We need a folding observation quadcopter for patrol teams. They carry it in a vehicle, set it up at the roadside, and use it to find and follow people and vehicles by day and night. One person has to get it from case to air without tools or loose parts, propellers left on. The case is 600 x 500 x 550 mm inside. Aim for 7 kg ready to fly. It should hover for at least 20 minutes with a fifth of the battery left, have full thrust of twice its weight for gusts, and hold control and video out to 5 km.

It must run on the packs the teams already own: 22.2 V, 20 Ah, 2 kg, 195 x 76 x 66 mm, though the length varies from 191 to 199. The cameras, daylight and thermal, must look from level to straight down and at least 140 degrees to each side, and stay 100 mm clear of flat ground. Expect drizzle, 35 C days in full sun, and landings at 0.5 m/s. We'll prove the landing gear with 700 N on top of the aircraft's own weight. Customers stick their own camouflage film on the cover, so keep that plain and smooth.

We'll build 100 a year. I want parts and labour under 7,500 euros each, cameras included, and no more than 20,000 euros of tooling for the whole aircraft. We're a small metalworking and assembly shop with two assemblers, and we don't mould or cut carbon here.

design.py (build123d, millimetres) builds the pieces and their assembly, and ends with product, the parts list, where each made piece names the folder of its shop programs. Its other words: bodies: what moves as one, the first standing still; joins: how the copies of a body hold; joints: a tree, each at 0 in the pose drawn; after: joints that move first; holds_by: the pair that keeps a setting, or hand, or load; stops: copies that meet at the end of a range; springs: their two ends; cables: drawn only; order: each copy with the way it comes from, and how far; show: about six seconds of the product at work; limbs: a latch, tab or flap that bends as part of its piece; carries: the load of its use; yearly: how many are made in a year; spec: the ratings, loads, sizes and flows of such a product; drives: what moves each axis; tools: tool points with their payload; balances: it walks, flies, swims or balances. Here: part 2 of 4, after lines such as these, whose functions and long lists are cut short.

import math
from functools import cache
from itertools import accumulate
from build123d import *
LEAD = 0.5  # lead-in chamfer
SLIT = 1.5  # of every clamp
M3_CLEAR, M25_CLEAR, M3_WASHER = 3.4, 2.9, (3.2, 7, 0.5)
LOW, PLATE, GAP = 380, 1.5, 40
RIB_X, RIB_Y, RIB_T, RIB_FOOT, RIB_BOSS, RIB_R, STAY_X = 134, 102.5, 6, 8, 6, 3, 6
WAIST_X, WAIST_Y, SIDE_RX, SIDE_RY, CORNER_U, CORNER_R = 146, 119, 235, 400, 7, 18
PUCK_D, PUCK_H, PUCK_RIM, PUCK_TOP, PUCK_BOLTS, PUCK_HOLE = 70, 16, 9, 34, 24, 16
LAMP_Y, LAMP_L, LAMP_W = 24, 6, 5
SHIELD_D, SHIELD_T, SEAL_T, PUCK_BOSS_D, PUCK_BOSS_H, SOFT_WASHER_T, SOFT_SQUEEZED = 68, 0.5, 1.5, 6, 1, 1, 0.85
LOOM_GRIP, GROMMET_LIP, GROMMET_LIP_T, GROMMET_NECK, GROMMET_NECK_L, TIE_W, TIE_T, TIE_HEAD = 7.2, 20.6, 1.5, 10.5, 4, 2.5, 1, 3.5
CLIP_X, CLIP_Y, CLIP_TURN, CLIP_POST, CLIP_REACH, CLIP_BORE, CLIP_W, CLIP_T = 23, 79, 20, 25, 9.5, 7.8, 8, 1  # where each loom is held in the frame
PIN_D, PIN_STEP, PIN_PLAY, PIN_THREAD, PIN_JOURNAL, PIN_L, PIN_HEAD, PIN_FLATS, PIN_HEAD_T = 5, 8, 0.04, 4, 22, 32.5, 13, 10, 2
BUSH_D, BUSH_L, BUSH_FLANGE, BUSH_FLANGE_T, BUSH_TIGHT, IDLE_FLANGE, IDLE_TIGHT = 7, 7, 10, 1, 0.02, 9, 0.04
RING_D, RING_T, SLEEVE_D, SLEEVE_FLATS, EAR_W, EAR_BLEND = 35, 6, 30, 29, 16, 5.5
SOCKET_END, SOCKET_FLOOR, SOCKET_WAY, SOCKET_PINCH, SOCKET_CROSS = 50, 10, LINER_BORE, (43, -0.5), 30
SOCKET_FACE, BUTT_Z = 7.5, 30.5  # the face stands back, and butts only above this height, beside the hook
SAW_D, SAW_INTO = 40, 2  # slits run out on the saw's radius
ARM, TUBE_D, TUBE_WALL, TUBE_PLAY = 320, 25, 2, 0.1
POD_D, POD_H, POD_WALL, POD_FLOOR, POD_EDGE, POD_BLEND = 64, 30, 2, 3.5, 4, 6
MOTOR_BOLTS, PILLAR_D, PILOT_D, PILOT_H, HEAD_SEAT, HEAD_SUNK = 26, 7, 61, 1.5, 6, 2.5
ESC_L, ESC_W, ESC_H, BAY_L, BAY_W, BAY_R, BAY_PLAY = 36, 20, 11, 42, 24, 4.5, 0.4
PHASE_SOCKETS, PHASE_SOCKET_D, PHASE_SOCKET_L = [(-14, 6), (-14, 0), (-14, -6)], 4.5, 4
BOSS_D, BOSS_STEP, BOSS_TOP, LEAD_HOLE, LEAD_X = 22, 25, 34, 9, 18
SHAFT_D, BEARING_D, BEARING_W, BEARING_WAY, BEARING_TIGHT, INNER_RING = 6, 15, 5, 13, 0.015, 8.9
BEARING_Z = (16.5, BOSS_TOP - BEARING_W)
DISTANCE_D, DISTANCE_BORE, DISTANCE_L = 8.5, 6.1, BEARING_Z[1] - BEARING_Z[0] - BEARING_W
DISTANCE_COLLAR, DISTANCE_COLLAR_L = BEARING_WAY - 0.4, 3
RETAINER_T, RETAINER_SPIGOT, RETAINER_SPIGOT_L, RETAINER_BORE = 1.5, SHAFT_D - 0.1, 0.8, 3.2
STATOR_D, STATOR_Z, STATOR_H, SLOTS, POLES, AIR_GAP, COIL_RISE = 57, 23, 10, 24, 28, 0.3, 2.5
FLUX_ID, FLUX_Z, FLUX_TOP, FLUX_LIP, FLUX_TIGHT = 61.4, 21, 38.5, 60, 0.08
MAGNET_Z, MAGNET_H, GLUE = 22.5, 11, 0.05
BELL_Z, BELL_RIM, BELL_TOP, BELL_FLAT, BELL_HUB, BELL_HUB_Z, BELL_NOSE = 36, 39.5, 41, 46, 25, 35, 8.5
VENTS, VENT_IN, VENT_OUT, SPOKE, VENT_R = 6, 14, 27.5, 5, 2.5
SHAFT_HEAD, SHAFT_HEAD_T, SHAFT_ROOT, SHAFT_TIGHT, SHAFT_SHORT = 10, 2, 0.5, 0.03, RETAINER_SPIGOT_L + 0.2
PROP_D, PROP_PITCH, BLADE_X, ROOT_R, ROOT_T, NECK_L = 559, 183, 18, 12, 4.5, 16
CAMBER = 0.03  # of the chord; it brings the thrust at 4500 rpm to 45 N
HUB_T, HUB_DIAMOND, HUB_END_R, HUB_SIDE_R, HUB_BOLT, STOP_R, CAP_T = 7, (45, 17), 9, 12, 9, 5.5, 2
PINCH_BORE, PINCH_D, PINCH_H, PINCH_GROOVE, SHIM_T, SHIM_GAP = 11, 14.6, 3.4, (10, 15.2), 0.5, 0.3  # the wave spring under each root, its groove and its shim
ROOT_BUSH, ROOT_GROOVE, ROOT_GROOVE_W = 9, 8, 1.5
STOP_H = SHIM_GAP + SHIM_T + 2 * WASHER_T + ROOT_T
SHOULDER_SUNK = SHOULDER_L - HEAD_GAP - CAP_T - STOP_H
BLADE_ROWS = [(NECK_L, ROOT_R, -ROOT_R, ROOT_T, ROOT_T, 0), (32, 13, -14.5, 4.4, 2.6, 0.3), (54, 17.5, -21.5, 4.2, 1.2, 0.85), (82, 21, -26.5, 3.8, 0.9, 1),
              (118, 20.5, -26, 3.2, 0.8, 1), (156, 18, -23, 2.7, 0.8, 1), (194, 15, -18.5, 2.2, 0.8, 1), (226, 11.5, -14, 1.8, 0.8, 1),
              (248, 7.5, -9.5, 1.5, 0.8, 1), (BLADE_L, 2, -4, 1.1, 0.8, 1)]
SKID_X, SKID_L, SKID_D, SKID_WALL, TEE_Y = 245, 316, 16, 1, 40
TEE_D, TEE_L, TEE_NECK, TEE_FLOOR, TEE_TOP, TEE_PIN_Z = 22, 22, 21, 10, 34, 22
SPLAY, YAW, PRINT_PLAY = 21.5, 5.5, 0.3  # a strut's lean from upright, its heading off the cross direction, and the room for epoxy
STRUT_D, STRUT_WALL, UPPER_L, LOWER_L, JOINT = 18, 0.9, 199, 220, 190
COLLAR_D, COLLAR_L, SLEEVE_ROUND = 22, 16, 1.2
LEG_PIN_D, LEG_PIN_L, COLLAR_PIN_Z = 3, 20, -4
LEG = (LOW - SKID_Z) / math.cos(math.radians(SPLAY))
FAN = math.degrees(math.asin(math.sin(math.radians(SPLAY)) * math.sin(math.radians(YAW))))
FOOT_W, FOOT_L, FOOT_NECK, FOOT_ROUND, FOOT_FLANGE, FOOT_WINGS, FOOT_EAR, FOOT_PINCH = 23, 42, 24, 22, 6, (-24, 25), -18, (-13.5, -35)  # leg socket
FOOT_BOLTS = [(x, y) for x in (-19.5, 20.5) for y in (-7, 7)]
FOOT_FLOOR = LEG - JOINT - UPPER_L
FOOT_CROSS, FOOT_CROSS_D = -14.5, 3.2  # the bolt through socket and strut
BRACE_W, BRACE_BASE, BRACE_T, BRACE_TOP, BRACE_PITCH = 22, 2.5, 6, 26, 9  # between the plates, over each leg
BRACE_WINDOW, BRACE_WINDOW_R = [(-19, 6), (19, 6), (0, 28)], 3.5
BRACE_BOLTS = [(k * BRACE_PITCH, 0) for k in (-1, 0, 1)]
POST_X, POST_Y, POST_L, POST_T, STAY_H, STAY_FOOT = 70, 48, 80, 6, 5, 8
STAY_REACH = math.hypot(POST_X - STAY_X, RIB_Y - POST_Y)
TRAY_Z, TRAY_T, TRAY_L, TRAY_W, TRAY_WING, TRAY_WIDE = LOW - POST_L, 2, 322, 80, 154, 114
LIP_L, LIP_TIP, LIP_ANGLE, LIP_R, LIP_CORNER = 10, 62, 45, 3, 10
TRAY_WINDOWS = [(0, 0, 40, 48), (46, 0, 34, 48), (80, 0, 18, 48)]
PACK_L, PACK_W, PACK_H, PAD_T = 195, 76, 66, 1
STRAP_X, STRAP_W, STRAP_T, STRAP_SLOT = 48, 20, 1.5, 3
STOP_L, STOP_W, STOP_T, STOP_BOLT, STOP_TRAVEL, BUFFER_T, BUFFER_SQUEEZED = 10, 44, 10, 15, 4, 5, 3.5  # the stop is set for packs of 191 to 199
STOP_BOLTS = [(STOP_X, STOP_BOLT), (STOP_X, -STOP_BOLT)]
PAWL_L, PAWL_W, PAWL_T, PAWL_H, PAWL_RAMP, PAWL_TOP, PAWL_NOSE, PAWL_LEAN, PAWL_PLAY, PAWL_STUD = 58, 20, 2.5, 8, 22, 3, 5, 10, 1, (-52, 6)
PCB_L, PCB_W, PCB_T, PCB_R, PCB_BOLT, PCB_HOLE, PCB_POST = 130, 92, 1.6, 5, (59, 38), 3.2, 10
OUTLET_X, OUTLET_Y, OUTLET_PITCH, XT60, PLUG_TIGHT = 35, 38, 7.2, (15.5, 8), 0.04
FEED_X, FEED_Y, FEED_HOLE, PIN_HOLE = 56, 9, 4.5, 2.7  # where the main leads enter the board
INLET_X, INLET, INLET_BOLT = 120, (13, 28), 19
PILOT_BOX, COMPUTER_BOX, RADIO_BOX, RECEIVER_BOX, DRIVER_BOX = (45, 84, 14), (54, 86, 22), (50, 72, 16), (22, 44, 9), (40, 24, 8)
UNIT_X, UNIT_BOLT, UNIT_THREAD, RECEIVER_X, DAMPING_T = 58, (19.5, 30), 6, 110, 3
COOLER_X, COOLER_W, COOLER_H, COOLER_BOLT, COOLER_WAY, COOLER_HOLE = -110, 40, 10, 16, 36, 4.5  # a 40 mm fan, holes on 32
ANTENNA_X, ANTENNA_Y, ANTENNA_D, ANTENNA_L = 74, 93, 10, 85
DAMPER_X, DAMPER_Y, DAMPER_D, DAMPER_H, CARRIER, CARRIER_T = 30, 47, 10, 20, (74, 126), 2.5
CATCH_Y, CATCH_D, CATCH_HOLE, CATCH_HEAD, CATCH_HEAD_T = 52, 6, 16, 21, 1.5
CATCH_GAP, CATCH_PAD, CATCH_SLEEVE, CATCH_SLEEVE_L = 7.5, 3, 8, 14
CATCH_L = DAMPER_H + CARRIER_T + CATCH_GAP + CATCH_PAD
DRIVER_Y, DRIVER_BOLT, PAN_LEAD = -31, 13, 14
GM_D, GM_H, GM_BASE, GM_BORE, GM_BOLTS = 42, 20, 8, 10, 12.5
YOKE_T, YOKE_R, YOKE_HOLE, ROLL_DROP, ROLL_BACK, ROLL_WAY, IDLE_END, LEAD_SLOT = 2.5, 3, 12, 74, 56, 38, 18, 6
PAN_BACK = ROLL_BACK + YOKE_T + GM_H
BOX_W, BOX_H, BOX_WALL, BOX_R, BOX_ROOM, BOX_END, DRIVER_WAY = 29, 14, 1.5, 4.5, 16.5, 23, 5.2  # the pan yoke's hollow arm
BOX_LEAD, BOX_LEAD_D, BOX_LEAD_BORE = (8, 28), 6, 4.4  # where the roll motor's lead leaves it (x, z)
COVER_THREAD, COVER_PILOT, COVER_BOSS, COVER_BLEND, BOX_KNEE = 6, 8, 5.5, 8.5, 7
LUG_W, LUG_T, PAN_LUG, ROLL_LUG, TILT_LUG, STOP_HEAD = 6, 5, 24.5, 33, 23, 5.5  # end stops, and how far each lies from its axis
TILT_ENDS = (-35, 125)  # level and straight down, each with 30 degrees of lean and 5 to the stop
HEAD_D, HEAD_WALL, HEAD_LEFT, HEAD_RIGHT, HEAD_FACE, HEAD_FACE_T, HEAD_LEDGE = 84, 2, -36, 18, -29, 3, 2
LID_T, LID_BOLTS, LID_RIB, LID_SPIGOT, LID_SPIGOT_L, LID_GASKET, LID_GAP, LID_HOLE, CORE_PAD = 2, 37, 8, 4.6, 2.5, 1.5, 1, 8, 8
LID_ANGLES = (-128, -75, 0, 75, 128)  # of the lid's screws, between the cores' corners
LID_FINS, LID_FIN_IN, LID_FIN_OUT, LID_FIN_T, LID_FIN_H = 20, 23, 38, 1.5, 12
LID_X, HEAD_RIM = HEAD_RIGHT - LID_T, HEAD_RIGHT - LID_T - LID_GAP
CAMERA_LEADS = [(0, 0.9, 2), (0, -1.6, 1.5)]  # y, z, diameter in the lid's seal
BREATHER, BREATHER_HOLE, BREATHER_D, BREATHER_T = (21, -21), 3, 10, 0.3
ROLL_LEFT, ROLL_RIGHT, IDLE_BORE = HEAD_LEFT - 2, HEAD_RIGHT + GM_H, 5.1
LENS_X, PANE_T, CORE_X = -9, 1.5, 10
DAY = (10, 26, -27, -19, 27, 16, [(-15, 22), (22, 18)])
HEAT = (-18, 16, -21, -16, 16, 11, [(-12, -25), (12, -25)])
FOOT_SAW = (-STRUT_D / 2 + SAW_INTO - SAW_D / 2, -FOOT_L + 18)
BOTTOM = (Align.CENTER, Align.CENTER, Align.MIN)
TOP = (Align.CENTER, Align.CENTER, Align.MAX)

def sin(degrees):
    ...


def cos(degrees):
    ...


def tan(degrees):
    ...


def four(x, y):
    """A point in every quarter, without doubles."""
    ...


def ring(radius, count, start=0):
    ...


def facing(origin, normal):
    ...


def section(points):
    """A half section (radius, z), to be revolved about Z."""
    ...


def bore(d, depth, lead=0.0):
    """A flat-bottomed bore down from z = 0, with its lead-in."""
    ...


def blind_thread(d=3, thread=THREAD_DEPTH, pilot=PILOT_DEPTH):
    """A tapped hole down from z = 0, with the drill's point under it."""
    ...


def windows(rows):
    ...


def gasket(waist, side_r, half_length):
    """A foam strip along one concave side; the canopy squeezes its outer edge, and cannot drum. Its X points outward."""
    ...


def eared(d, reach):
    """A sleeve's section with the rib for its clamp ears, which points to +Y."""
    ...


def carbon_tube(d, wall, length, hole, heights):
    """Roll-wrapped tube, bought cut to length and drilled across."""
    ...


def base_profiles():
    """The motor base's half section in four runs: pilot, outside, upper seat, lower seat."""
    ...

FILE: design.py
def make_motor_base():
    """Lid of the mount and carrier of the stator, with the seats of two 696 bearings: the lower (15 N7) takes the thrust, the upper (15 H7) floats."""
    with BuildPart() as base:
        revolve(section([point for profile in base_profiles() for point in profile]), Axis.Z)
        with PolarLocations(MOTOR_BOLTS, 4, 45):
            Hole(1.5, 50)
        with Locations((LEAD_X, 0)):
            Hole(LEAD_HOLE / 2, 50)
    return base.part


FLUX_BORE = [(FLUX_ID / 2 + 0.3, FLUX_TOP), (FLUX_ID / 2, FLUX_TOP - 0.3), (FLUX_ID / 2, MAGNET_Z), (FLUX_LIP / 2, MAGNET_Z), (FLUX_LIP / 2, FLUX_Z)]


def make_flux_ring():
    """Steel band, pressed on the bell with retaining compound; the magnets stand on its lip."""
    with BuildPart() as band:
        revolve(section([(POD_D / 2, FLUX_Z), (POD_D / 2, FLUX_TOP), *FLUX_BORE]), Axis.Z)
    return band.part


def bell_vents():
    with BuildSketch() as vents:
        Circle(VENT_OUT)
        Circle(VENT_IN, mode=Mode.SUBTRACT)
        with PolarLocations(VENT_OUT / 2 + 2, VENTS):
            Rectangle(VENT_OUT, SPOKE, mode=Mode.SUBTRACT)
        fillet(vents.vertices(), VENT_R)
    return vents.sketch


def bell_underside():
    spigot = (FLUX_ID + FLUX_TIGHT) / 2
    return [(BELL_NOSE / 2, BOSS_TOP), (BELL_NOSE / 2, BELL_HUB_Z), (BELL_HUB / 2, BELL_HUB_Z), (BELL_HUB / 2, BELL_Z), (spigot - 0.3, BELL_Z), (spigot, BELL_Z + 0.3),
            (spigot, FLUX_TOP), (POD_D / 2, FLUX_TOP), (POD_D / 2, BELL_RIM)]


def make_bell():
    """Spoked top of the rotor. Its nose bears on the upper bearing's inner ring only."""
    with BuildPart() as bell:
        revolve(section([(SHAFT_D / 2, BOSS_TOP), *bell_underside(), (BELL_FLAT / 2, BELL_TOP), (SHAFT_D / 2 + LEAD, BELL_TOP), (SHAFT_D / 2, BELL_TOP - LEAD)]), Axis.Z)
        extrude(bell_vents(), amount=50, mode=Mode.SUBTRACT)
        with Locations(*four(0, HUB_BOLT)):
            Hole(1.5, 50)
    return bell.part


SHAFT_END = BEARING_Z[0] + SHAFT_SHORT


def shaft_profile():
    r, tight, head, top = SHAFT_D / 2, (SHAFT_D + SHAFT_TIGHT) / 2, SHAFT_HEAD / 2 - 0.02, BELL_TOP + SHAFT_HEAD_T
    return [(r - 0.3, SHAFT_END), (r, SHAFT_END + 0.3), (r, BOSS_TOP), (tight, BOSS_TOP), (tight, BELL_TOP), (head, BELL_TOP), (head, top - 0.3), (head - 0.3, top)]


def make_motor_shaft():
    """Pressed through the bell; its head centres the propeller hub, and the end screw clamps both inner rings and their spacer against the bell."""
    with BuildPart() as shaft:
        revolve(section([(0, SHAFT_END), *shaft_profile(), (0, BELL_TOP + SHAFT_HEAD_T)]), Axis.Z)
        fillet(shaft.edges().filter_by(GeomType.CIRCLE).filter_by_position(Axis.Z, BELL_TOP - LEAD, BELL_TOP + LEAD).sort_by(SortBy.RADIUS)[0], SHAFT_ROOT)
        with Locations(facing((0, 0, SHAFT_END), (0, 0, -1))):
            add(blind_thread(), mode=Mode.SUBTRACT)
    return shaft.part


def distance_end():
    """One end of the bearing spacer, from its face to the collar."""
    shoulder = (DISTANCE_L - DISTANCE_COLLAR_L) / 2
    return [(DISTANCE_D / 2, 0), (DISTANCE_D / 2, shoulder), (DISTANCE_COLLAR / 2 - 0.3, shoulder), (DISTANCE_COLLAR / 2, shoulder + 0.3)]


def make_bearing_spacer():
    """Between the inner rings; its collar keeps it within 0.2 of the axis until the shaft finds its chamfer."""
    lower = [(DISTANCE_BORE / 2, 0.3), (DISTANCE_BORE / 2 + 0.3, 0), *distance_end()]
    with BuildPart() as spacer:
        revolve(section([*lower, *[(r, DISTANCE_L - z) for r, z in lower[::-1]]]), Axis.Z)
    return spacer.part


def retainer_profile():
    r = RETAINER_SPIGOT / 2
    return [(r - 0.2, -RETAINER_SPIGOT_L), (r, 0.2 - RETAINER_SPIGOT_L), (r, 0), (DISTANCE_D / 2, 0), (DISTANCE_D / 2, RETAINER_T)]


def make_shaft_washer():
    """Holds the rotor against its thrust. It is centred in the lower inner ring, and covers that ring's face (a 696 wants 7.6)."""
    with BuildPart() as retainer:
        revolve(section([(RETAINER_BORE / 2, -RETAINER_SPIGOT_L), *retainer_profile(), (RETAINER_BORE / 2, RETAINER_T)]), Axis.Z)
    return retainer.part


def make_stator():
    """Lamination stack with a coil on each tooth."""
    yoke, shoe = BOSS_D / 2 + 6, STATOR_D / 2 - 1.2
    with BuildPart() as stator:
        with BuildSketch(Plane.XY.offset(STATOR_Z)):
            Circle(STATOR_D / 2)
            Circle(BOSS_D / 2, mode=Mode.SUBTRACT)
            with PolarLocations(STATOR_D / 2, SLOTS, 180 / SLOTS):
                Rectangle(2 * (STATOR_D / 2 - shoe), 1.6, mode=Mode.SUBTRACT)
        extrude(amount=STATOR_H)
        with BuildSketch(Plane.XY.offset(STATOR_Z - COIL_RISE)):
            with PolarLocations((yoke + shoe - 0.4) / 2, SLOTS):
                Rectangle(shoe - 0.4 - yoke, 4.2)
        extrude(amount=STATOR_H + 2 * COIL_RISE)
    return stator.part


def make_magnet_ring():
    """28 magnets on their carrier."""
    with BuildPart() as magnets:
        with BuildSketch(Plane.XY.offset(MAGNET_Z)):
            Circle((FLUX_ID - GLUE) / 2)
            Circle(STATOR_D / 2 + AIR_GAP, mode=Mode.SUBTRACT)
            with PolarLocations(STATOR_D / 2 + AIR_GAP, POLES):
                Rectangle(2.2, 1.2, mode=Mode.SUBTRACT)
        extrude(amount=MAGNET_H)
    return magnets.part


# ---------------------------------------------------------------- propeller

def hub_plan():
    x, y = HUB_DIAMOND
    with BuildSketch() as plan:
        Polygon((x, 0), (0, y), (-x, 0), (0, -y), align=None)
        fillet([v for v in plan.vertices() if abs(v.Y) < 1e-6], HUB_END_R)
        fillet([v for v in plan.vertices() if abs(v.X) < 1e-6], HUB_SIDE_R)
    return plan.sketch


def stop_plan():
    with BuildSketch() as plan:
        SlotCenterToCenter(2 * HUB_BOLT, 2 * STOP_R, rotation=90)
    return plan.sketch


def make_hub():
    """Carries both blades; the block between them spaces the cap and stops the folded blades.
    A wave spring in each groove presses the root against the cap with 50 +-7 N, twice what holds a folded blade up."""
    with BuildPart() as hub:
        extrude(hub_plan(), amount=HUB_T)
        extrude(stop_plan(), amount=HUB_T + STOP_H)
        with Locations(Rot(180, 0, 0)):
            add(bore(SHAFT_HEAD, SHAFT_HEAD_T + LEAD, 0.3), mode=Mode.SUBTRACT)
        with Locations(*four(0, HUB_BOLT)):
            Hole(M3_CLEAR / 2)
        with Locations(*[(x, 0, HUB_T) for x in (BLADE_X, -BLADE_X)]):
            CounterBoreHole(2, PIN_D / 2, SHOULDER_SUNK)
        with BuildSketch(Plane.XY.offset(HUB_T)), Locations(*four(BLADE_X, 0)):
            Circle(PINCH_GROOVE[1] / 2)
            Circle(PINCH_GROOVE[0] / 2, mode=Mode.SUBTRACT)
        extrude(amount=SHIM_GAP - PINCH_H, mode=Mode.SUBTRACT)
    return hub.part


def make_hub_cap():
    with BuildPart() as cap:
        extrude(hub_plan(), amount=CAP_T)
        with Locations(*four(0, HUB_BOLT)):
            Hole(M3_CLEAR / 2)
        with Locations(*four(BLADE_X, 0)):
            Hole(PIN_D / 2)
    return cap.part


def blade_slope(row):
    return row[5] * PROP_PITCH / (2 * math.pi * (row[0] + BLADE_X))


def camber_line(row, share):
    """Where the section's mean line lies at this share of the chord: y, and its height over the chord."""
    _, lead, trail, _, _, full = row
    return lead + (trail - lead) * share, 4 * CAMBER * full * (lead - trail) * share * (1 - share)


def aerofoil(row):
    """A cambered section, sheared to its pitch so that it draws from the mould."""
    x, _, _, thick, land, _ = row
    shape = [(0, 0), (0.04, 0.48), (0.13, 0.84), (0.3, 1), (0.52, 0.86), (0.76, 0.5), (1, 0)]
    def skin(side, share):
        spans = [(*camber_line(row, f), h) for f, h in shape]
        return [Vector(x, y, y * blade_slope(row) + rise + side * (land / 2 + share * (thick - land) * h)) for y, rise, h in spans]
    upper, lower, knots = skin(1, 0.85), skin(-1, 0.15), [f for f, _ in shape]
    return Face(Wire([Edge.make_spline(upper, parameters=knots), Edge.make_line(upper[-1], lower[-1]),
                      Edge.make_spline(lower[::-1], parameters=[1 - f for f in knots[::-1]]), Edge.make_line(lower[0], upper[0])]))


def make_root_bush():
    """Moulded into the blade's root, where its groove keys it; it runs on the screw's shoulder."""
    with BuildPart() as bush:
        Cylinder(ROOT_BUSH / 2, ROOT_T)
        Cylinder(ROOT_BUSH, ROOT_GROOVE_W, mode=Mode.SUBTRACT)
        Cylinder(ROOT_GROOVE / 2, ROOT_GROOVE_W)
        Hole(PIN_D / 2)
    return bush.part


@cache
def make_blade_ccw():
    """Blade of a rotor that turns anticlockwise, seen from above. Blades are weighed and paired, and each rotor is balanced to 5 g mm."""
    with BuildPart() as blade:
        loft([aerofoil(row) for row in BLADE_ROWS])
        with BuildSketch():
            Circle(ROOT_R)
            Rectangle(NECK_L, 2 * ROOT_R, align=(Align.MIN, Align.CENTER))
            Circle(PIN_D / 2, mode=Mode.SUBTRACT)
        extrude(amount=ROOT_T / 2, both=True)
        add(make_root_bush(), mode=Mode.SUBTRACT)
    return blade.part


def make_blade_cw():
    with BuildPart() as blade:
        mirror(make_blade_ccw(), about=Plane.XZ)
    return blade.part


# ---------------------------------------------------------------- landing gear and tray

def on_flange(x, z):
    """A point given along and under the lower plate, in the leg socket's own frame, whose Z runs up the strut."""
    return x * cos(SPLAY) + z * sin(SPLAY), z * cos(SPLAY) - x * sin(SPLAY)


def foot_side():
    inner, outer = FOOT_WINGS
    with BuildSketch() as side:
        Polygon(on_flange(inner, 0), on_flange(inner, -FOOT_FLANGE), on_flange(outer, -FOOT_FLANGE), on_flange(outer, 0), align=None)
        Polygon((-FOOT_W / 2, FOOT_W / 2 * tan(SPLAY)), (-FOOT_W / 2, -FOOT_ROUND), (FOOT_EAR, -FOOT_ROUND - 6), (FOOT_EAR, -FOOT_L), (FOOT_W / 2, -FOOT_L), (FOOT_W / 2, -FOOT_W / 2 * tan(SPLAY)), align=None)
        fillet([v for v in side.vertices() if abs(abs(v.X) - FOOT_W / 2) < 1e-6 and -FOOT_L + 1 < v.Y and abs(v.Y + v.X * tan(SPLAY)) > 1], 3.5)
    return side.sketch


def foot_section():
    with BuildSketch() as end:
        add(eared(FOOT_W - 0.5, 1 - FOOT_EAR), rotation=90)
    return end.sketch


def make_leg_socket():
    """Slanted socket under the lower plate: slit for 27 mm so that it grips, with a bolt across that keeps the strut in."""
    with BuildPart() as socket:
        with BuildSketch(Plane.XZ):
            add(foot_side())
        extrude(amount=FOOT_W / 2, both=True)
        with BuildSketch(Plane.XY.offset(-FOOT_L)):
            Rectangle(60, 60)
            add(foot_section(), mode=Mode.SUBTRACT)
        extrude(amount=FOOT_NECK, mode=Mode.SUBTRACT)
        with Locations(facing((0, 0, -FOOT_L), (0, 0, -1))):
            add(bore(STRUT_D + TUBE_PLAY, FOOT_L - FOOT_FLOOR, LEAD), mode=Mode.SUBTRACT)
        with BuildSketch(Plane.XZ):
            SlotCenterPoint((FOOT_SAW[0], -FOOT_L), FOOT_SAW, SAW_D)
        extrude(amount=SLIT / 2, both=True, mode=Mode.SUBTRACT)
        with Locations(facing((FOOT_PINCH[0], EAR_W / 2, FOOT_PINCH[1]), (0, 1, 0))):
            add(bore(3, EAR_W), mode=Mode.SUBTRACT)
            add(bore(M3_CLEAR, EAR_W / 2), mode=Mode.SUBTRACT)
        with Locations(facing((0, 0, FOOT_CROSS), (0, 1, 0))):
            Hole(FOOT_CROSS_D / 2, FOOT_W)
        with Locations(*[Rot(0, SPLAY, 0) * Pos(x, y) for x, y in FOOT_BOLTS]):
            Hole(1.5, FOOT_FLANGE + 3)
    return socket.part


def brace_side():
    inner, outer = FOOT_WINGS
    with BuildSketch() as window:
        Polygon(*BRACE_WINDOW, align=None)
        fillet(window.vertices(), BRACE_WINDOW_R)
    with BuildSketch() as side:
        Polygon((inner, 0), (outer, 0), (outer, BRACE_BASE), (BRACE_TOP / 2, GAP), (-BRACE_TOP / 2, GAP), (inner, BRACE_BASE), align=None)
        add(window.sketch, mode=Mode.SUBTRACT)
    return side.sketch


def make_leg_brace():
    """Stands on the leg socket's screws and reaches the upper plate, so that the leg's moment pushes and pulls both plates instead of bending one."""
    inner, outer = FOOT_WINGS
    with BuildPart() as brace:
        with Locations((inner, 0, 0)):
            Box(outer - inner, BRACE_W, BRACE_BASE, align=(Align.MIN, Align.CENTER, Align.MIN))
        with BuildSketch(Plane.XZ):
            add(brace_side())
        extrude(amount=BRACE_T / 2, both=True)
        with Locations(*FOOT_BOLTS):
            Hole(M3_CLEAR / 2)
        with Locations(*[(x, y, GAP) for x, y in BRACE_BOLTS]):
            add(blind_thread(), mode=Mode.SUBTRACT)
    return brace.part


def make_upper_strut():
    return carbon_tube(STRUT_D, STRUT_WALL, UPPER_L, FOOT_CROSS_D, [LEG - JOINT + FOOT_CROSS])


def make_lower_strut():
    """Its last 40 mm are bonded into the upper strut."""
    return carbon_tube(SKID_D, SKID_WALL, LOWER_L, LEG_PIN_D, [TEE_PIN_Z - TEE_FLOOR, JOINT + COLLAR_PIN_Z - TEE_FLOOR])


def make_skid():
    return carbon_tube(SKID_D, SKID_WALL, SKID_L, LEG_PIN_D, [SKID_L / 2 - TEE_Y, SKID_L / 2 + TEE_Y])


def make_collar():
    """Closed band over the upper tube's end, pinned to the lower tube and bonded to both; its shoulder sets the leg's length."""
    with BuildPart() as collar:
        with BuildSketch():
            Circle(COLLAR_D / 2)
        extrude(amount=COLLAR_L / 2, both=True)
        fillet(collar.edges().filter_by(GeomType.CIRCLE), SLEEVE_ROUND)
        with Locations((0, 0, COLLAR_L / 2)):
            add(bore(STRUT_D + PRINT_PLAY, COLLAR_L / 2, 0.4), mode=Mode.SUBTRACT)
        with Locations(facing((0, 0, -COLLAR_L / 2), (0, 0, -1))):
            add(bore(SKID_D + PRINT_PLAY, COLLAR_L, 0.4), mode=Mode.SUBTRACT)
        with Locations(facing((0, 0, COLLAR_PIN_Z), (0, 1, 0))):
            Hole(LEG_PIN_D / 2, COLLAR_D)
    return collar.part


def make_tee():
    """Closed sleeves round skid (along Y) and strut; each tube is bonded in and pinned."""
    neck = Rot(-FAN, 0, 0)
    with BuildPart() as tee:
        Cylinder(TEE_D / 2, TEE_L, rotation=(90, 0, 0))
        fillet(tee.edges().filter_by(GeomType.CIRCLE), SLEEVE_ROUND)
        with Locations(neck):
            Cylinder(TEE_NECK / 2, TEE_TOP, align=BOTTOM)
        fillet(tee.edges().filter_by(GeomType.CIRCLE).sort_by(Axis.Z)[-1], SLEEVE_ROUND)
        with Locations(facing((0, TEE_L / 2, 0), (0, 1, 0)), facing((0, -TEE_L / 2, 0), (0, -1, 0))):
            add(bore(SKID_D + PRINT_PLAY, TEE_L / 2, 0.4), mode=Mode.SUBTRACT)
        with Locations(neck * Pos(0, 0, TEE_TOP)):
            add(bore(SKID_D + PRINT_PLAY, TEE_TOP - TEE_FLOOR, LEAD), mode=Mode.SUBTRACT)
        with Locations(*[neck * facing((0, 0, z), (1, 0, 0)) for z in (0, TEE_PIN_Z)]):
            Hole(LEG_PIN_D / 2, TEE_D)
    return tee.part


def post_side():
    """The upright, and the stay that rises from its foot."""
    half, near, far = POST_T / 2, STAY_REACH - STAY_FOOT / 2, STAY_REACH + STAY_FOOT / 2
    hollows = [(near, POST_L - STAY_H), (half, STAY_H)]
    with BuildSketch() as side:
        Polygon((-half, 0), (half, 0), hollows[0], (far, POST_L - STAY_H), (far, POST_L), (near, POST_L), hollows[1], (half, POST_L), (-half, POST_L), align=None)
        fillet([side.vertices().sort_by_distance((*point, 0))[0] for point in hollows], RIB_R)
    return side.sketch


def make_tray_post():
    """Its stay is screwed to the middle foot of an end rib; the four stays brace the tray along, across and in yaw."""
    with BuildPart() as post:
        with BuildSketch(Plane.XZ):
            add(post_side())
        extrude(amount=POST_T / 2, both=True)
        with Locations(Pos(0, 0, POST_L), Rot(180, 0, 0)):
            add(blind_thread(), mode=Mode.SUBTRACT)
        with Locations((STAY_REACH, 0)):
            Hole(1.5)
    return post.part


PAWL_STUDS = [(PAWL_STUD[0] - PACK_L / 2, y) for y in (PAWL_STUD[1], -PAWL_STUD[1])]


def tray_plan():
    with BuildSketch() as plan:
        Rectangle(TRAY_L, TRAY_W)
        RectangleRounded(TRAY_WING, TRAY_WIDE, 8)
        fillet([v for v in plan.vertices() if abs(abs(v.Y) - TRAY_W / 2) < 1e-6 and abs(v.X) < TRAY_L / 2 - 1], 8)
        add(windows(TRAY_WINDOWS), mode=Mode.SUBTRACT)
        # Slots for the straps, slots for the stop's screws, and the window of the pawl
        with Locations(*four(STRAP_X, (PACK_W + STRAP_SLOT) / 2)):
            RectangleRounded(STRAP_W + 3, STRAP_SLOT, 1, mode=Mode.SUBTRACT)
        with Locations(*STOP_BOLTS):
            SlotCenterToCenter(2 * STOP_TRAVEL, M3_CLEAR, mode=Mode.SUBTRACT)
        with Locations(((PAWL_PLAY - PACK_L - PAWL_RAMP) / 2, 0)):
            RectangleRounded(PAWL_RAMP + 2 * PAWL_PLAY, PAWL_W + 2 * PAWL_PLAY, 1, mode=Mode.SUBTRACT)
        with Locations(*PAWL_STUDS):
            Circle(1.5, mode=Mode.SUBTRACT)
        with Locations(*four(POST_X, POST_Y), *four(DAMPER_X, DAMPER_Y), *four(0, CATCH_Y)):
            Circle(M3_CLEAR / 2, mode=Mode.SUBTRACT)
    return plan.sketch


def lip_plan():
    with BuildSketch() as lip:
        Polygon((0, -TRAY_W / 2), (LIP_L, -LIP_TIP / 2), (LIP_L, LIP_TIP / 2), (0, TRAY_W / 2), align=None)
        fillet(lip.vertices().group_by(Axis.X)[-1], LIP_CORNER)
    return lip.sketch


def make_tray():
    """Battery slide; its ends are bent down as lead-ins. Its underside is z = 0."""
    bend = Axis((TRAY_L / 2, 0, -LIP_R), (0, 1, 0))
    with BuildPart() as lip:
        with BuildSketch(Plane.YZ.offset(TRAY_L / 2)):
            Rectangle(TRAY_W, TRAY_T, align=(Align.CENTER, Align.MIN))
        revolve(axis=bend, revolution_arc=LIP_ANGLE)
        extrude((Pos(TRAY_L / 2, 0) * lip_plan()).rotate(bend, LIP_ANGLE), amount=TRAY_T)
    with BuildPart() as tray:
        extrude(tray_plan(), amount=TRAY_T)
        with PolarLocations(0, 2):
            add(lip.part)
    return tray.part


def make_battery_stop():
    """Slides in the tray's slots, and is set so that its buffer presses the pack against the latch."""
    with BuildPart() as stop:
        Box(STOP_L, STOP_W, STOP_T, align=BOTTOM)
        fillet(stop.edges().filter_by(Axis.Z), 2)
        chamfer(stop.edges().group_by(Axis.Z)[-1], 1)
        with Locations(*four(0, STOP_BOLT)):
            Hole(2, STOP_T - 3)
    return stop.part


def make_battery_buffer():
    """Closed-cell sponge on the stop's face; it takes up the difference between packs of one make."""
    with BuildPart() as buffer:
        Box(STOP_T - PAD_T - 1, STOP_W - 4, BUFFER_T, align=BOTTOM)
    return buffer.part


def make_battery_latch():
    """Spring pawl under the tray: the pack slides in flat over its ramp, and a thumb on the ramp (6 N) frees it.
    Its nose rests under the tray, so that the pack's push only shuts it. Origin on the tray's underside, at the pack's end."""
    bed, face = TRAY_T + PAD_T, tan(PAWL_LEAN)
    with BuildPart() as latch:
        with BuildSketch(Plane.XZ) as side:
            Polygon((-PAWL_L, -PAWL_T), (PAWL_NOSE, -PAWL_T), (PAWL_NOSE, 0), (bed * face, 0), ((bed - PAWL_H) * face, PAWL_H), (-PAWL_TOP, PAWL_H), (-PAWL_RAMP, 0), (-PAWL_L, 0), align=None)
            fillet(side.vertices().group_by(Axis.Y)[-1], 1)
        extrude(amount=PAWL_W / 2, both=True)
        with Locations(*[(x + PACK_L / 2, y) for x, y in PAWL_STUDS]):
            Hole(M3_CLEAR / 2)
    return latch.part


def pad(length, width, thickness, cuts=()):
    with BuildPart() as foam:
        with BuildSketch():
            RectangleRounded(length, width, 4)
            if cuts:
                add(windows(cuts), mode=Mode.SUBTRACT)
        extrude(amount=thickness)
    return foam.part


def make_battery_pad():
    """Thin solid rubber: it grips the pack, and is too stiff for the pack to rock on."""
    return pad(PACK_L - 5, PACK_W - 6, PAD_T, TRAY_WINDOWS)


def make_damping_pad():
    return pad(PILOT_BOX[0] - 4, PILOT_BOX[1] - 6, DAMPING_T)


def make_side_gasket():
    return gasket(WAIST_X, SIDE_RX, 84)


def make_end_gasket():
    return gasket(WAIST_Y, SIDE_RY, 104)


def make_power_board():
    with BuildPart() as board:
        with BuildSketch():
            RectangleRounded(PCB_L, PCB_W, PCB_R)
            with Locations(*four(*PCB_BOLT)):
                Circle(PCB_HOLE / 2, mode=Mode.SUBTRACT)
            with Locations((FEED_X, FEED_Y), (FEED_X, -FEED_Y)):
                Circle(FEED_HOLE / 2, mode=Mode.SUBTRACT)
            with Locations(*four(OUTLET_X, OUTLET_Y)), GridLocations(OUTLET_PITCH, 0, 2, 1):
                Circle(PIN_HOLE / 2, mode=Mode.SUBTRACT)
        extrude(amount=PCB_T)
    return board.part


# ---------------------------------------------------------------- gimbal

def motor_face():
    """The holes that a gimbal motor needs: four M2.5 on 25, and the way for the cables."""
    with BuildSketch() as holes:
        Circle(YOKE_HOLE / 2)
        with PolarLocations(GM_BOLTS, 4, 45):
            Circle(M25_CLEAR / 2)
    return holes.sketch


def make_gimbal_carrier():
    with BuildPart() as carrier:
        with BuildSketch():
            RectangleRounded(*CARRIER, 7)
            with Locations(*four(CARRIER[0] / 2 + 8, 0)):
                RectangleRounded(44, 70, 14, mode=Mode.SUBTRACT)
            with Locations(*four(0, CATCH_Y)):
                Circle(CATCH_HOLE / 2, mode=Mode.SUBTRACT)
            add(motor_face(), mode=Mode.SUBTRACT)
            with Locations((PAN_LEAD, 0)):
                Circle(3, mode=Mode.SUBTRACT)
            with Locations(*four(DAMPER_X, DAMPER_Y), (DRIVER_BOLT, DRIVER_Y), (-DRIVER_BOLT, DRIVER_Y), (0, PAN_LUG)):
                Circle(M3_CLEAR / 2, mode=Mode.SUBTRACT)
        extrude(amount=CARRIER_T)
    return carrier.part


def catch_profile():
    return [(CATCH_D / 2 - 0.3, 0), (CATCH_D / 2, -0.3), (CATCH_D / 2, -CATCH_L), (CATCH_HEAD / 2, -CATCH_L), (CATCH_HEAD / 2, -CATCH_L - CATCH_HEAD_T)]


def make_catch_post():
    """Hangs from the tray through the carrier without touching it; its padded head catches the gimbal before the dampers tear."""
    with BuildPart() as post:
        revolve(section([(0, 0), *catch_profile(), (0, -CATCH_L - CATCH_HEAD_T)]), Axis.Z)
        add(blind_thread(), mode=Mode.SUBTRACT)
    return post.part


def yoke_leg(length, way, end=GM_D):
    """A flat leg from a pivot along +X to where the bend starts."""
    with BuildSketch() as leg:
        Circle(end / 2)
        Polygon((0, -end / 2), (length / 2, -GM_D / 2), (length, -GM_D / 2), (length, GM_D / 2), (length / 2, GM_D / 2), (0, end / 2), align=None)
        with Locations((way, 0)):
            SlotOverall(20, YOKE_HOLE, rotation=90, mode=Mode.SUBTRACT)
    return leg.sketch


def tilt_leg():
    """The roll yoke's right leg. Its slot lets the camera slide in from the front with its leads hanging out of the tilt motor."""
    with BuildSketch() as leg:
        add(yoke_leg(ROLL_BACK - YOKE_R, ROLL_WAY))
        add(motor_face(), mode=Mode.SUBTRACT)
        Rectangle(GM_D, LEAD_SLOT, align=(Align.MAX, Align.CENTER), mode=Mode.SUBTRACT)
        fillet([v for v in leg.vertices() if v.X < -YOKE_HOLE and abs(abs(v.Y) - LEAD_SLOT / 2) < 1e-6], 2)
    return leg.sketch


def elbow(front, foot, top, under, inner, outer):
    """An angle in (y, z): a level leg between two heights from front, and an upright one between two depths down to foot."""
    return [(front, under), (inner, under), (inner, foot), (outer, foot), (outer, top), (front, top)]


BOX_FRONT, BOX_BACK, BOX_UNDER, BOX_RIM = -PAN_LUG - LUG_T / 2, PAN_BACK + BOX_H, ROLL_DROP - BOX_H, BOX_W / 2 - BOX_WALL
COVER_BOSSES = [(32, ROLL_DROP), (45, BOX_UNDER + BOX_WALL - YOKE_T), (BOX_BACK - BOX_WALL + YOKE_T, 25)]
KNEE = BOX_H - (BOX_H + COVER_BOSS / 2) * cos(45)
COVER_SCREWS = [((BOX_FRONT - BOX_ROOM) / 2, ROLL_DROP - BOX_H / 2), (BOX_BACK - BOX_R, ROLL_DROP - BOX_R), (PAN_BACK + BOX_H / 2, -(BOX_END + BOX_ROOM) / 2),
                (PAN_BACK - KNEE, BOX_UNDER - KNEE), *COVER_BOSSES]

def box_side():
    """The pan yoke's arm from the side, with the bosses for the cover's screws."""
    corners = elbow(BOX_FRONT, -BOX_END, ROLL_DROP, BOX_UNDER, PAN_BACK, BOX_BACK)
    with BuildSketch() as side:
        Polygon(*corners, align=None)
        for k, radius in ((1, BOX_H), (4, BOX_R), (0, BOX_R), (3, BOX_R)):
            fillet(side.vertices().sort_by_distance((*corners[k], 0))[0], radius)
        for centre in COVER_BOSSES:
            with Locations(centre):
                Circle(COVER_BOSS / 2)
            roots = [v for v in side.vertices() if math.dist((v.X, v.Y), centre) < COVER_BOSS and (abs(v.X - BOX_BACK) < 1e-6 or min(abs(v.Y - z) for z in (ROLL_DROP, BOX_UNDER)) < 1e-6)]
            fillet(roots, COVER_BLEND)
    return side.sketch


def box_room():
    """The way for the leads; the walls on the motors' side are as thick as the other yoke."""
    corners = elbow(-BOX_ROOM, -BOX_ROOM, ROLL_DROP - YOKE_T, BOX_UNDER + BOX_WALL, PAN_BACK + YOKE_T, BOX_BACK - BOX_WALL)
    with BuildSketch() as room:
        Polygon(*corners, align=None)
        for picks, radius in (((4,), BOX_H + 2 * YOKE_T), ((1,), BOX_KNEE), ((0, 2, 3, 5), BOX_R)):
            fillet([room.vertices().sort_by_distance((*corners[k], 0))[0] for k in picks], radius)
    return room.sketch


def box_lugs():
    """The end stops from the side: one stands up to the screw under the carrier, one reaches over the roll yoke."""
    with BuildSketch() as lugs:
        with Locations((BOX_FRONT, ROLL_DROP)):
            Rectangle(LUG_T, GM_H - LEAD, align=Align.MIN)
        with Locations((ROLL_BACK, ROLL_LUG)):
            Rectangle(PAN_BACK - ROLL_BACK, LUG_T, align=Align.MIN)
        with Locations((PAN_BACK, ROLL_LUG + LUG_T / 2)):
            Rectangle(BOX_R, LUG_T + 2 * BOX_R, align=(Align.MAX, Align.CENTER))
        with Locations(*[(PAN_BACK - BOX_R, z) for z in (ROLL_LUG - BOX_R, ROLL_LUG + LUG_T + BOX_R)]):
            Circle(BOX_R, mode=Mode.SUBTRACT)
    return lugs.sketch


def make_pan_yoke():
    """Hollow arm from the pan motor down behind the camera, with the leads inside. Origin on the roll axis."""
    with BuildPart() as yoke:
        with BuildSketch(Plane.YZ.offset(-BOX_W / 2)):
            add(box_side())
        extrude(amount=BOX_W - BOX_WALL)
        with BuildSketch(Plane.YZ):
            add(box_lugs())
        extrude(amount=LUG_W / 2, both=True)
        with BuildSketch(Plane.YZ):
            add(box_room())
        extrude(amount=BOX_RIM, both=True, mode=Mode.SUBTRACT)
        # Each motor's holes, and the way for screws and driver through the wall opposite
        for face in (Plane((0, 0, ROLL_DROP), x_dir=(1, 0, 0), z_dir=(0, 0, -1)), Plane((0, PAN_BACK, 0), x_dir=(1, 0, 0), z_dir=(0, 1, 0))):
            with BuildSketch(face):
                add(motor_face())
            extrude(amount=YOKE_T, mode=Mode.SUBTRACT)
            with BuildSketch(face.offset(BOX_H)), PolarLocations(GM_BOLTS, 4, 45):
                Circle(DRIVER_WAY / 2)
            extrude(amount=-BOX_H / 2, mode=Mode.SUBTRACT)
        with Locations(facing((BOX_LEAD[0], PAN_BACK, BOX_LEAD[1]), (0, -1, 0))):
            add(bore(BOX_LEAD_D, YOKE_T, LEAD), mode=Mode.SUBTRACT)
        with Locations(*[facing((BOX_RIM, y, z), (1, 0, 0)) for y, z in COVER_SCREWS]):
            add(blind_thread(2.5, COVER_THREAD, COVER_PILOT), mode=Mode.SUBTRACT)
    return yoke.part


def make_yoke_cover():
    """Goes on once the leads lie in the pan yoke, and comes off to renew them; its seven screws close the section against twisting."""
    with BuildPart() as cover:
        with BuildSketch():
            add(box_side())
            with Locations(*COVER_SCREWS):
                Circle(M25_CLEAR / 2, mode=Mode.SUBTRACT)
        extrude(amount=BOX_WALL)
    return cover.part


def make_roll_yoke():
    """Fork round the camera: the tilt motor on its right leg, a bush in its left."""
    reach = ROLL_BACK - YOKE_R
    with BuildPart() as yoke:
        with BuildSketch(Plane((0, ROLL_BACK, 0), x_dir=(1, 0, 0), z_dir=(0, 1, 0))):
            with Locations(((ROLL_LEFT + ROLL_RIGHT) / 2, 0)):
                Rectangle(ROLL_RIGHT - ROLL_LEFT - 2 * YOKE_R, GM_D)
            add(motor_face(), mode=Mode.SUBTRACT)
        extrude(amount=YOKE_T)
        with BuildSketch(Plane((ROLL_RIGHT, 0, 0), x_dir=(0, 1, 0), z_dir=(1, 0, 0))):
            add(tilt_leg())
        extrude(amount=YOKE_T)
        with BuildSketch(Plane((ROLL_LEFT, 0, 0), x_dir=(0, 1, 0), z_dir=(-1, 0, 0))):
            add(yoke_leg(reach, ROLL_WAY, IDLE_END))
            Circle(BUSH_D / 2, mode=Mode.SUBTRACT)
        extrude(amount=YOKE_T)
        for x, side in ((ROLL_RIGHT, 1), (ROLL_LEFT, -1)):
            with BuildSketch(Plane.XZ.offset(-reach)):
                with Locations((x + side * YOKE_T / 2, 0)):
                    Rectangle(YOKE_T, GM_D)
            revolve(axis=Axis((x - side * YOKE_R, reach, 0), (0, 0, side)), revolution_arc=90)
    return yoke.part


def head_plan(wall=0, face=0):
    """The camera head seen along its tilt axis: a drum with a flat face, or the room inside such walls."""
    with BuildSketch() as plan:
        Circle(HEAD_D / 2 - wall)
        with Locations((HEAD_FACE + face, 0)):
            Rectangle(40, 100, align=(Align.MAX, Align.CENTER), mode=Mode.SUBTRACT)
        fillet([v for v in plan.vertices() if v.X < 0], 5 - wall)
    return plan.sketch


LID_SCREWS = [(LID_BOLTS * cos(a), LID_BOLTS * sin(a)) for a in LID_ANGLES]
CORE_SCREWS = DAY[6] + HEAT[6]


def head_room(wall, rib):
    """Inside the shell, between the ribs for the lid's screws."""
    with BuildSketch() as room:
        add(head_plan(wall, HEAD_FACE_T))
        with Locations(*[Rot(0, 0, a) * Pos(LID_BOLTS + rib / 2, 0) for a in LID_ANGLES]):
            SlotCenterToCenter(rib, rib, mode=Mode.SUBTRACT)
    return room.sketch


# Where the stops meet: the pan lug's flank and a screw's head, the roll lug's edge and the roll yoke's back, a tilt lug and the taper of the yoke's left leg
PAN_END = round(180 - math.degrees(math.asin((LUG_W + STOP_HEAD) / 2 / PAN_LUG)), 1)
ROLL_END = round(math.degrees(math.acos(GM_D / 2 / math.hypot(ROLL_LUG, LUG_W / 2)) - math.atan2(LUG_W / 2, ROLL_LUG)), 1)
LEG_TAPER = math.degrees(math.atan2(GM_D - IDLE_END, ROLL_BACK - YOKE_R))
TILT_TOUCH = LEG_TAPER + math.degrees(math.asin((IDLE_END * cos(LEG_TAPER) + LUG_W) / 2 / TILT_LUG))
TILT_LUGS = [(TILT_LUG * cos(a), TILT_LUG * sin(a)) for a in (TILT_TOUCH - TILT_ENDS[0], -TILT_TOUCH - TILT_ENDS[1])]


def make_camera_shell():
    """Sealed drum, pale against the sun; it breathes through a membrane, so that its windows do not fog."""
    with BuildPart() as shell:
        with BuildSketch(Plane.YZ.offset(HEAD_LEFT)):
            add(head_plan())
        extrude(amount=HEAD_RIM - HEAD_LEFT)
        fillet(shell.edges().group_by(Axis.X)[0], 2.5)
        with BuildSketch(Plane.YZ.offset(HEAD_LEFT + HEAD_WALL)):
            add(head_room(HEAD_WALL, LID_RIB))
        extrude(amount=HEAD_RIM - HEAD_LEDGE - HEAD_LEFT - HEAD_WALL, mode=Mode.SUBTRACT)
        # The rim is as wide as the face is thick, all round, for the gasket
        with BuildSketch(Plane.YZ.offset(HEAD_RIM)):
            add(head_room(HEAD_FACE_T, LID_RIB))
        extrude(amount=-HEAD_LEDGE, mode=Mode.SUBTRACT)
        with Locations(facing((HEAD_LEFT, *BREATHER), (-1, 0, 0))):
            Hole(BREATHER_HOLE / 2, HEAD_WALL)
        # Boss for the M4 insert of the idle pivot
        with Locations(facing((HEAD_LEFT, 0, 0), (-1, 0, 0))):
            Cylinder(5.5, 8, align=TOP)
            add(bore(5, 6.5), mode=Mode.SUBTRACT)
        with Locations(*[facing((HEAD_LEFT, y, z), (-1, 0, 0)) for y, z in TILT_LUGS]):
            Cylinder(LUG_W / 2, HEAD_LEFT - ROLL_LEFT + YOKE_T, align=BOTTOM)
        for z, pane, *_ in (DAY, HEAT):
            with Locations(facing((LENS_X, HEAD_FACE, z), (0, -1, 0))):
                add(bore(pane + 0.6, PANE_T), mode=Mode.SUBTRACT)
                add(bore(pane - 3, HEAD_FACE_T + 1), mode=Mode.SUBTRACT)
        with Locations(*[facing((HEAD_RIM, y, z), (1, 0, 0)) for y, z in LID_SCREWS]):
            add(bore(LID_SPIGOT + PRINT_PLAY, LID_SPIGOT_L - LID_GAP, 0.3), mode=Mode.SUBTRACT)
            add(bore(1.8, 9), mode=Mode.SUBTRACT)
    return shell.part


def core_pads():
    with BuildSketch() as pads:
        for a, b in (DAY[6], HEAT[6]):
            SlotCenterPoint(((a[0] + b[0]) / 2, (a[1] + b[1]) / 2), a, CORE_PAD)
    return pads.sketch


def lid_fins():
    """Radial fins round the tilt motor, wherever the flat face and the screws leave room."""
    def clear(a):
        beside = [abs(z * cos(a) - y * sin(a)) for y, z in CORE_SCREWS + LID_SCREWS if y * cos(a) + z * sin(a) > 0]
        return LID_FIN_OUT * cos(a) > HEAD_FACE + LID_T and min(beside) > CORE_PAD / 2
    with BuildSketch() as fins:
        with Locations(*[Rot(0, 0, a) * Pos((LID_FIN_IN + LID_FIN_OUT) / 2, 0) for k in range(LID_FINS) for a in [360 * (k + 0.5) / LID_FINS] if clear(a)]):
            SlotOverall(LID_FIN_OUT - LID_FIN_IN, LID_FIN_T)
    return fins.sketch


def make_camera_lid():
    """Side of the head and the cameras' heat sink: both cores are screwed to its pads on thermal paste, and it is screwed to the tilt motor.
    Its spigots centre the shell and set the gasket's squeeze; the screws that pass through it are set with sealant."""
    with BuildPart() as lid:
        with BuildSketch(Plane.YZ.offset(LID_X)):
            add(head_plan())
        extrude(amount=LID_T)
        with BuildSketch(Plane.YZ.offset(HEAD_RIGHT)):
            add(lid_fins())
        extrude(amount=LID_FIN_H)
        with BuildSketch(Plane.YZ.offset(LID_X)):
            add(core_pads())
        extrude(amount=CORE_X - LID_X)
        with BuildSketch(Plane.YZ.offset(LID_X)), Locations(*LID_SCREWS):
            Circle(LID_SPIGOT / 2)
        extrude(amount=-LID_SPIGOT_L)
        with BuildSketch(Plane.YZ):
            Circle(LID_HOLE / 2)
            with Locations(*ring(GM_BOLTS, 4, 45), *CORE_SCREWS):
                Circle(M25_CLEAR / 2)
            with Locations(*LID_SCREWS):
                Circle(1.25)
        extrude(amount=HEAD_RIGHT, mode=Mode.SUBTRACT)
    return lid.part


def make_lid_gasket():
    """Closed-cell EPDM sponge between shell and lid, squeezed by a third."""
    with BuildPart() as seal:
        with BuildSketch():
            add(head_plan())
            add(head_room(HEAD_FACE_T, LID_RIB + 1), mode=Mode.SUBTRACT)
            with Locations(*LID_SCREWS):
                Circle((LID_SPIGOT + PRINT_PLAY) / 2, mode=Mode.SUBTRACT)
        extrude(amount=LID_GASKET)
    return seal.part


# ---------------------------------------------------------------- bought units

def make_gimbal_stator():
    with BuildPart() as case:
        revolve(section([(6.5, 0), (GM_D / 2, 0), (GM_D / 2, GM_BASE), (9, GM_BASE), (9, 14), (6.5, 14)]), Axis.Z)
        with PolarLocations(GM_BOLTS, 4, 45):
            Hole(1.25, 5)
    return case.part


def make_gimbal_rotor():
    with BuildPart() as rotor:
        revolve(section([(GM_BORE / 2, 0.5), (6.47, 0.5), (6.47, 14), (9.05, 14), (9.05, GM_BASE + 0.5), (GM_D / 2, GM_BASE + 0.5), (GM_D / 2, GM_H - 1), (GM_D / 2 - 1, GM_H), (GM_BORE / 2, GM_H)]), Axis.Z)
        with Locations((0, 0, GM_H)), PolarLocations(GM_BOLTS, 4, 45):
            Hole(1.25, 5)
    return rotor.part


def camera_core(z, pane, left, front, back, half, screws):
    with BuildPart() as core:
        with Locations((left, front, z)):
            Box(CORE_X - left, back - front, 2 * half, align=(Align.MIN, Align.MIN, Align.CENTER))
        with Locations(facing((LENS_X, front, z), (0, -1, 0))):
            Cylinder(pane / 2 - 1, front - HEAD_FACE - HEAD_FACE_T - 1, align=BOTTOM)
        with Locations(*[facing((CORE_X, y, h), (1, 0, 0)) for y, h in screws]):
            Hole(1.25, 5)
    return core.part


def disc(d, height):
    with BuildPart() as piece:
        Cylinder(d / 2, height, align=BOTTOM)
    return piece.part


def impeller(d, height):
    """Hub and seven vanes in a round opening, down from z = 0: what is left of the opening."""
    with BuildPart() as way:
        with BuildSketch():
            Circle(d / 2)
            Circle(d / 4, mode=Mode.SUBTRACT)
            with PolarLocations(3 * d / 8, 7):
                Rectangle(d / 2, 1.5, rotation=30, mode=Mode.SUBTRACT)
        extrude(amount=-height)
    return way.part


def make_cooling_fan():
    """Draws outside air up through both plates into the dome; it leaves by the deck's windows and the corner notches."""
    with BuildPart() as fan:
        Box(COOLER_W, COOLER_W, COOLER_H, align=BOTTOM)
        fillet(fan.edges().filter_by(Axis.Z), 3)
        with Locations((0, 0, COOLER_H)):
            add(impeller(COOLER_W - 2, COOLER_H), mode=Mode.SUBTRACT)
        with Locations(*four(COOLER_BOLT, COOLER_BOLT)):
            Hole(1.65)
    return fan.part


def make_speed_controller():
    """Potted, with its supply and throttle leads cast in, and three bullet sockets on top."""
    with BuildPart() as controller:
        add(unit((ESC_L, ESC_W, ESC_H)))
        with Locations(*[(x, y, ESC_H) for x, y in PHASE_SOCKETS]):
            Hole(PHASE_SOCKET_D / 2, PHASE_SOCKET_L)
    return controller.part


def unit(size, bolts=(), ports=(), fins=0, fan=0):
    """A cased unit standing on z = 0, with M3 holes below and keyed sockets (x, side) in its ends."""
    length, width, height = size
    with BuildPart() as case:
        Box(length, width, height, align=BOTTOM)
        fillet(case.edges().filter_by(Axis.Z), 2)
        if fins:
            with Locations((0, 0, height)), GridLocations(length / (fins + 1), 0, fins, 1):
                Box(3, width, 4, align=TOP, mode=Mode.SUBTRACT)
        if fan:
            with Locations((0, 0, height)):
                Cylinder(fan / 2 + 1, 4, align=TOP)
                add(impeller(fan, 4), mode=Mode.SUBTRACT)
        if ports:
            with Locations(*[(x, side * width / 2, min(height / 2, PORT_Z)) for x, side in ports]):
                Box(6, 2 * PORT_L, 4.5)
        if bolts:
            with Locations(*bolts):
                Hole(1.5, UNIT_THREAD)
    return case.part


PORT_Z, PORT_L = 7, 3
PILOT_PORTS = [(x, side) for x in (-16, -8, 0, 8, 16) for side in (1, -1)]
COMPUTER_PORTS = [(-19, -1), (-8, -1), (3, -1), (12, -1), (21, -1)]
RADIO_PORTS = [(19, -1), (8, -1), (-4, -1), (-16, -1), (-16, 1)]
RECEIVER_PORTS = [(-5, -1), (5, -1), (5, 1)]
DRIVER_PORTS = [(-15, -1), (8, -1), (15, -1), *[(x, 1) for x in (-14, -7, 0, 7, 14)]]


def make_puck():
    with BuildPart() as puck:
        revolve(section([(0, 0), (PUCK_D / 2, 0), (PUCK_D / 2, PUCK_RIM + 1.5), (PUCK_TOP / 2, PUCK_H), (PUCK_TOP / 2 - LEAD, PUCK_H - LEAD), (0, PUCK_H - LEAD)]), Axis.Z)
        fillet(puck.edges().filter_by(GeomType.CIRCLE).filter_by_position(Axis.Z, PUCK_RIM, PUCK_RIM + 2), 2.5)
        with Locations(*LAMPS):
            Box(LAMP_L, LAMP_W, 6, align=BOTTOM, mode=Mode.SUBTRACT)
        with PolarLocations(PUCK_BOLTS, 3):
            Cylinder(PUCK_BOSS_D / 2, PUCK_BOSS_H, align=TOP)
            Hole(1.5, 6)
    return puck.part


LAMP_SLOPE = math.degrees(math.atan2(PUCK_H - PUCK_RIM - 1.5, (PUCK_D - PUCK_TOP) / 2))
LAMPS = [Rot(0, 0, a) * Pos(0, LAMP_Y, PUCK_H - (LAMP_Y - PUCK_TOP / 2) * tan(LAMP_SLOPE)) * Rot(-LAMP_SLOPE, 0, 0) * Pos(0, 0, -1.5) for a in (0, 180)]


def make_lamp():
    with BuildPart() as lens:
        Box(LAMP_L, LAMP_W, 1.8, align=BOTTOM)
    return lens.part


def make_battery():
    with BuildPart() as pack:
        Box(PACK_L, PACK_W, PACK_H, align=BOTTOM)
        fillet(pack.edges().filter_by(Axis.X), 4)
    return pack.part


def make_strap():
    """A loop round pack, pad and tray; z = 0 is the tray's underside."""
    height = TRAY_T + PAD_T + PACK_H
    with BuildPart() as strap:
        with BuildSketch(Plane.YZ) as loop:
            with Locations((0, height / 2)):
                Rectangle(PACK_W + 2 * STRAP_T, height + 2 * STRAP_T)
                fillet(loop.vertices().group_by(Axis.Y)[-1], 4 + STRAP_T)
                fillet(loop.vertices().group_by(Axis.Y)[0], STRAP_T)
        extrude(amount=STRAP_W / 2, both=True)
        with BuildSketch(Plane.YZ) as inside:
            Rectangle(PACK_W, height, align=(Align.CENTER, Align.MIN))
            fillet(inside.vertices().group_by(Axis.Y)[-1], 4)
        extrude(amount=STRAP_W / 2, both=True, mode=Mode.SUBTRACT)
    return strap.part


def keyed(length, width):
    """A plug's section, with two corners cut so that it goes in one way only."""
    with BuildSketch() as plan:
        Rectangle(length, width)
        chamfer(plan.vertices().group_by(Axis.X)[0], width / 4)
    return plan.sketch


def make_power_outlet():
    """XT60PW socket lying on the board, its mouth toward +Y."""
    with BuildPart() as outlet:
        with Locations((0, -2, 0)):
            Box(XT60[0], 10, XT60[1], align=(Align.CENTER, Align.MIN, Align.MIN))
        with BuildSketch(Plane.XZ.offset(-8)):
            with Locations((0, XT60[1] / 2)):
                add(keyed(XT60[0] - 2 + PLUG_TIGHT, XT60[1] - 2 + PLUG_TIGHT))
        extrude(amount=-7.5)
    return outlet.part


def make_arm_plug():
    with BuildPart() as plug:
        with Locations((0, 8, 0)):
            Box(XT60[0], 16, XT60[1], align=(Align.CENTER, Align.MIN, Align.MIN))
        with BuildSketch(Plane.XZ.offset(-8)):
            with Locations((0, XT60[1] / 2)):
                add(keyed(XT60[0] - 2, XT60[1] - 2))
        extrude(amount=-8, mode=Mode.SUBTRACT)
    return plug.part


def make_power_inlet():
    """Panel socket; its flange lies on z = 0."""
    with BuildPart() as inlet:
        with BuildSketch(Plane.XY.offset(-8)):
            RectangleRounded(*INLET, 2)
        extrude(amount=19)
        with BuildSketch():
            SlotOverall(2 * INLET_BOLT + 9, 9, rotation=90)
        extrude(amount=5)
        with BuildSketch(Plane.XY.offset(-8)):
            add(keyed(INLET[1] - 3, INLET[0] - 3), rotation=90)
        extrude(amount=12, mode=Mode.SUBTRACT)
        with Locations(*four(0, INLET_BOLT)):
            Hole(1.5)
    return inlet.part


def make_battery_plug():
    with BuildPart() as plug:
        with BuildSketch(Plane.XY.offset(-8)):
            RectangleRounded(*INLET, 2)
        extrude(amount=-22)
        with BuildSketch(Plane.XY.offset(-8)):
            add(keyed(INLET[1] - 3 + PLUG_TIGHT, INLET[0] - 3 + PLUG_TIGHT), rotation=90)
        extrude(amount=11.5)
    return plug.part


def make_antenna():
    """Stick antenna that hangs from its M6 bulkhead stud."""
    with BuildPart() as antenna:
        revolve(section([(0, 8), (3, 8), (3, 0), (ANTENNA_D / 2, 0), (ANTENNA_D / 2, -22), (3.5, 2 - ANTENNA_L), (2, -ANTENNA_L), (0, -ANTENNA_L)]), Axis.Z)
    return antenna.part


def make_damper():
    with BuildPart() as damper:
        r = DAMPER_D / 2
        revolve(section([(0, 0), (r, 0), (r, 3), (r - 1, DAMPER_H / 2), (r, DAMPER_H - 3), (r, DAMPER_H), (0, DAMPER_H)]), Axis.Z)
        with Locations((0, 0, 0), (0, 0, DAMPER_H)):
            Hole(1.5, 5)
    return damper.part


def grommet(hole, depth, ways, squeeze=0.05):
    """Rubber plug for a hole, its flange on z = 0; each way is (x, y, diameter)."""
    r = hole / 2 + squeeze
    with BuildPart() as plug:
        revolve(section([(0, -depth), (r, -depth), (r, 0), (r + hole / 12, 0), (r + hole / 12, 1), (0, 1)]), Axis.Z)
        for x, y, d in ways:
            with Locations((x, y)):
                Hole(d / 2)
    return plug.part


def make_grommet():
    return grommet(YOKE_HOLE, CARRIER_T, [(0, 0, GM_BORE)])


def make_lead_grommet():
    return grommet(BOX_LEAD_D, YOKE_T, [(0, 0, BOX_LEAD_BORE)])


def make_coax_grommet():
    return grommet(BOX_LEAD_D, PLATE, [(0, 0, BOX_LEAD_BORE)])


def make_camera_seal():
    """Squeezed by its hole onto both leads, it shuts the head off from the tilt motor's hollow shaft. Its flange lies inside, so that a pull on the leads seats it."""
    return grommet(LID_HOLE, LID_T, CAMERA_LEADS, 0.25)


GROMMET_BACK = SOCKET_FACE - SOCKET_FLOOR - GROMMET_LIP_T


def make_loom_grommet():
    """Closes the arm's root, with a lip on each side of the socket's floor. A cable tie round its neck clamps the loom,
    so that neither folding nor raising the arm reaches the leads in the controller."""
    wall, neck, end = SOCKET_FACE - SOCKET_FLOOR, GROMMET_NECK / 2, GROMMET_BACK - GROMMET_NECK_L
    with BuildPart() as plug:
        add(grommet(SOCKET_WAY, -wall, []))
        revolve(section([(0, end), (neck, end), (neck, GROMMET_BACK), (SOCKET_WAY / 2 - LEAD, GROMMET_BACK), (GROMMET_LIP / 2, wall - LEAD), (GROMMET_LIP / 2, wall), (0, wall)]), Axis.Z)
        Hole(LOOM_GRIP / 2)
    return plug.part


def make_loom_tie():
    """Drawn tight, so that it sinks into the grommet's neck."""
    r = GROMMET_NECK / 2 - 0.3
    with BuildPart() as tie:
        with BuildSketch():
            Circle(r + TIE_T)
            with Locations((r, 0)):
                Rectangle(TIE_HEAD, TIE_HEAD, align=(Align.MIN, Align.CENTER))
            Circle(r, mode=Mode.SUBTRACT)
        extrude(amount=TIE_W / 2, both=True)
    return tie.part


CLIP_AXIS = CLIP_BORE / 2 + CLIP_T


def make_loom_clip():
    """P-clip, shut; its loop lies toward +X of its screw."""
    with BuildPart() as clip:
        with BuildSketch(Plane.XZ):
            with Locations((CLIP_REACH, 0)):
                Rectangle(CLIP_REACH + CLIP_W / 2, 2 * CLIP_T, align=(Align.MAX, Align.MIN))
            with Locations((CLIP_REACH, CLIP_AXIS)):
                Circle(CLIP_AXIS)
                Circle(CLIP_BORE / 2, mode=Mode.SUBTRACT)
        extrude(amount=CLIP_W / 2, both=True)
        Hole(M3_CLEAR / 2)
    return clip.part


def make_catch_buffer():
    """Top-hat bush on a catch post: its flange pads the head, its sleeve the stem."""
    with BuildPart() as buffer:
        Cylinder(CATCH_HEAD / 2, CATCH_PAD, align=BOTTOM)
        Cylinder(CATCH_SLEEVE / 2, CATCH_PAD + CATCH_SLEEVE_L, align=BOTTOM)
        Hole(CATCH_D / 2 - 0.1)
    return buffer.part
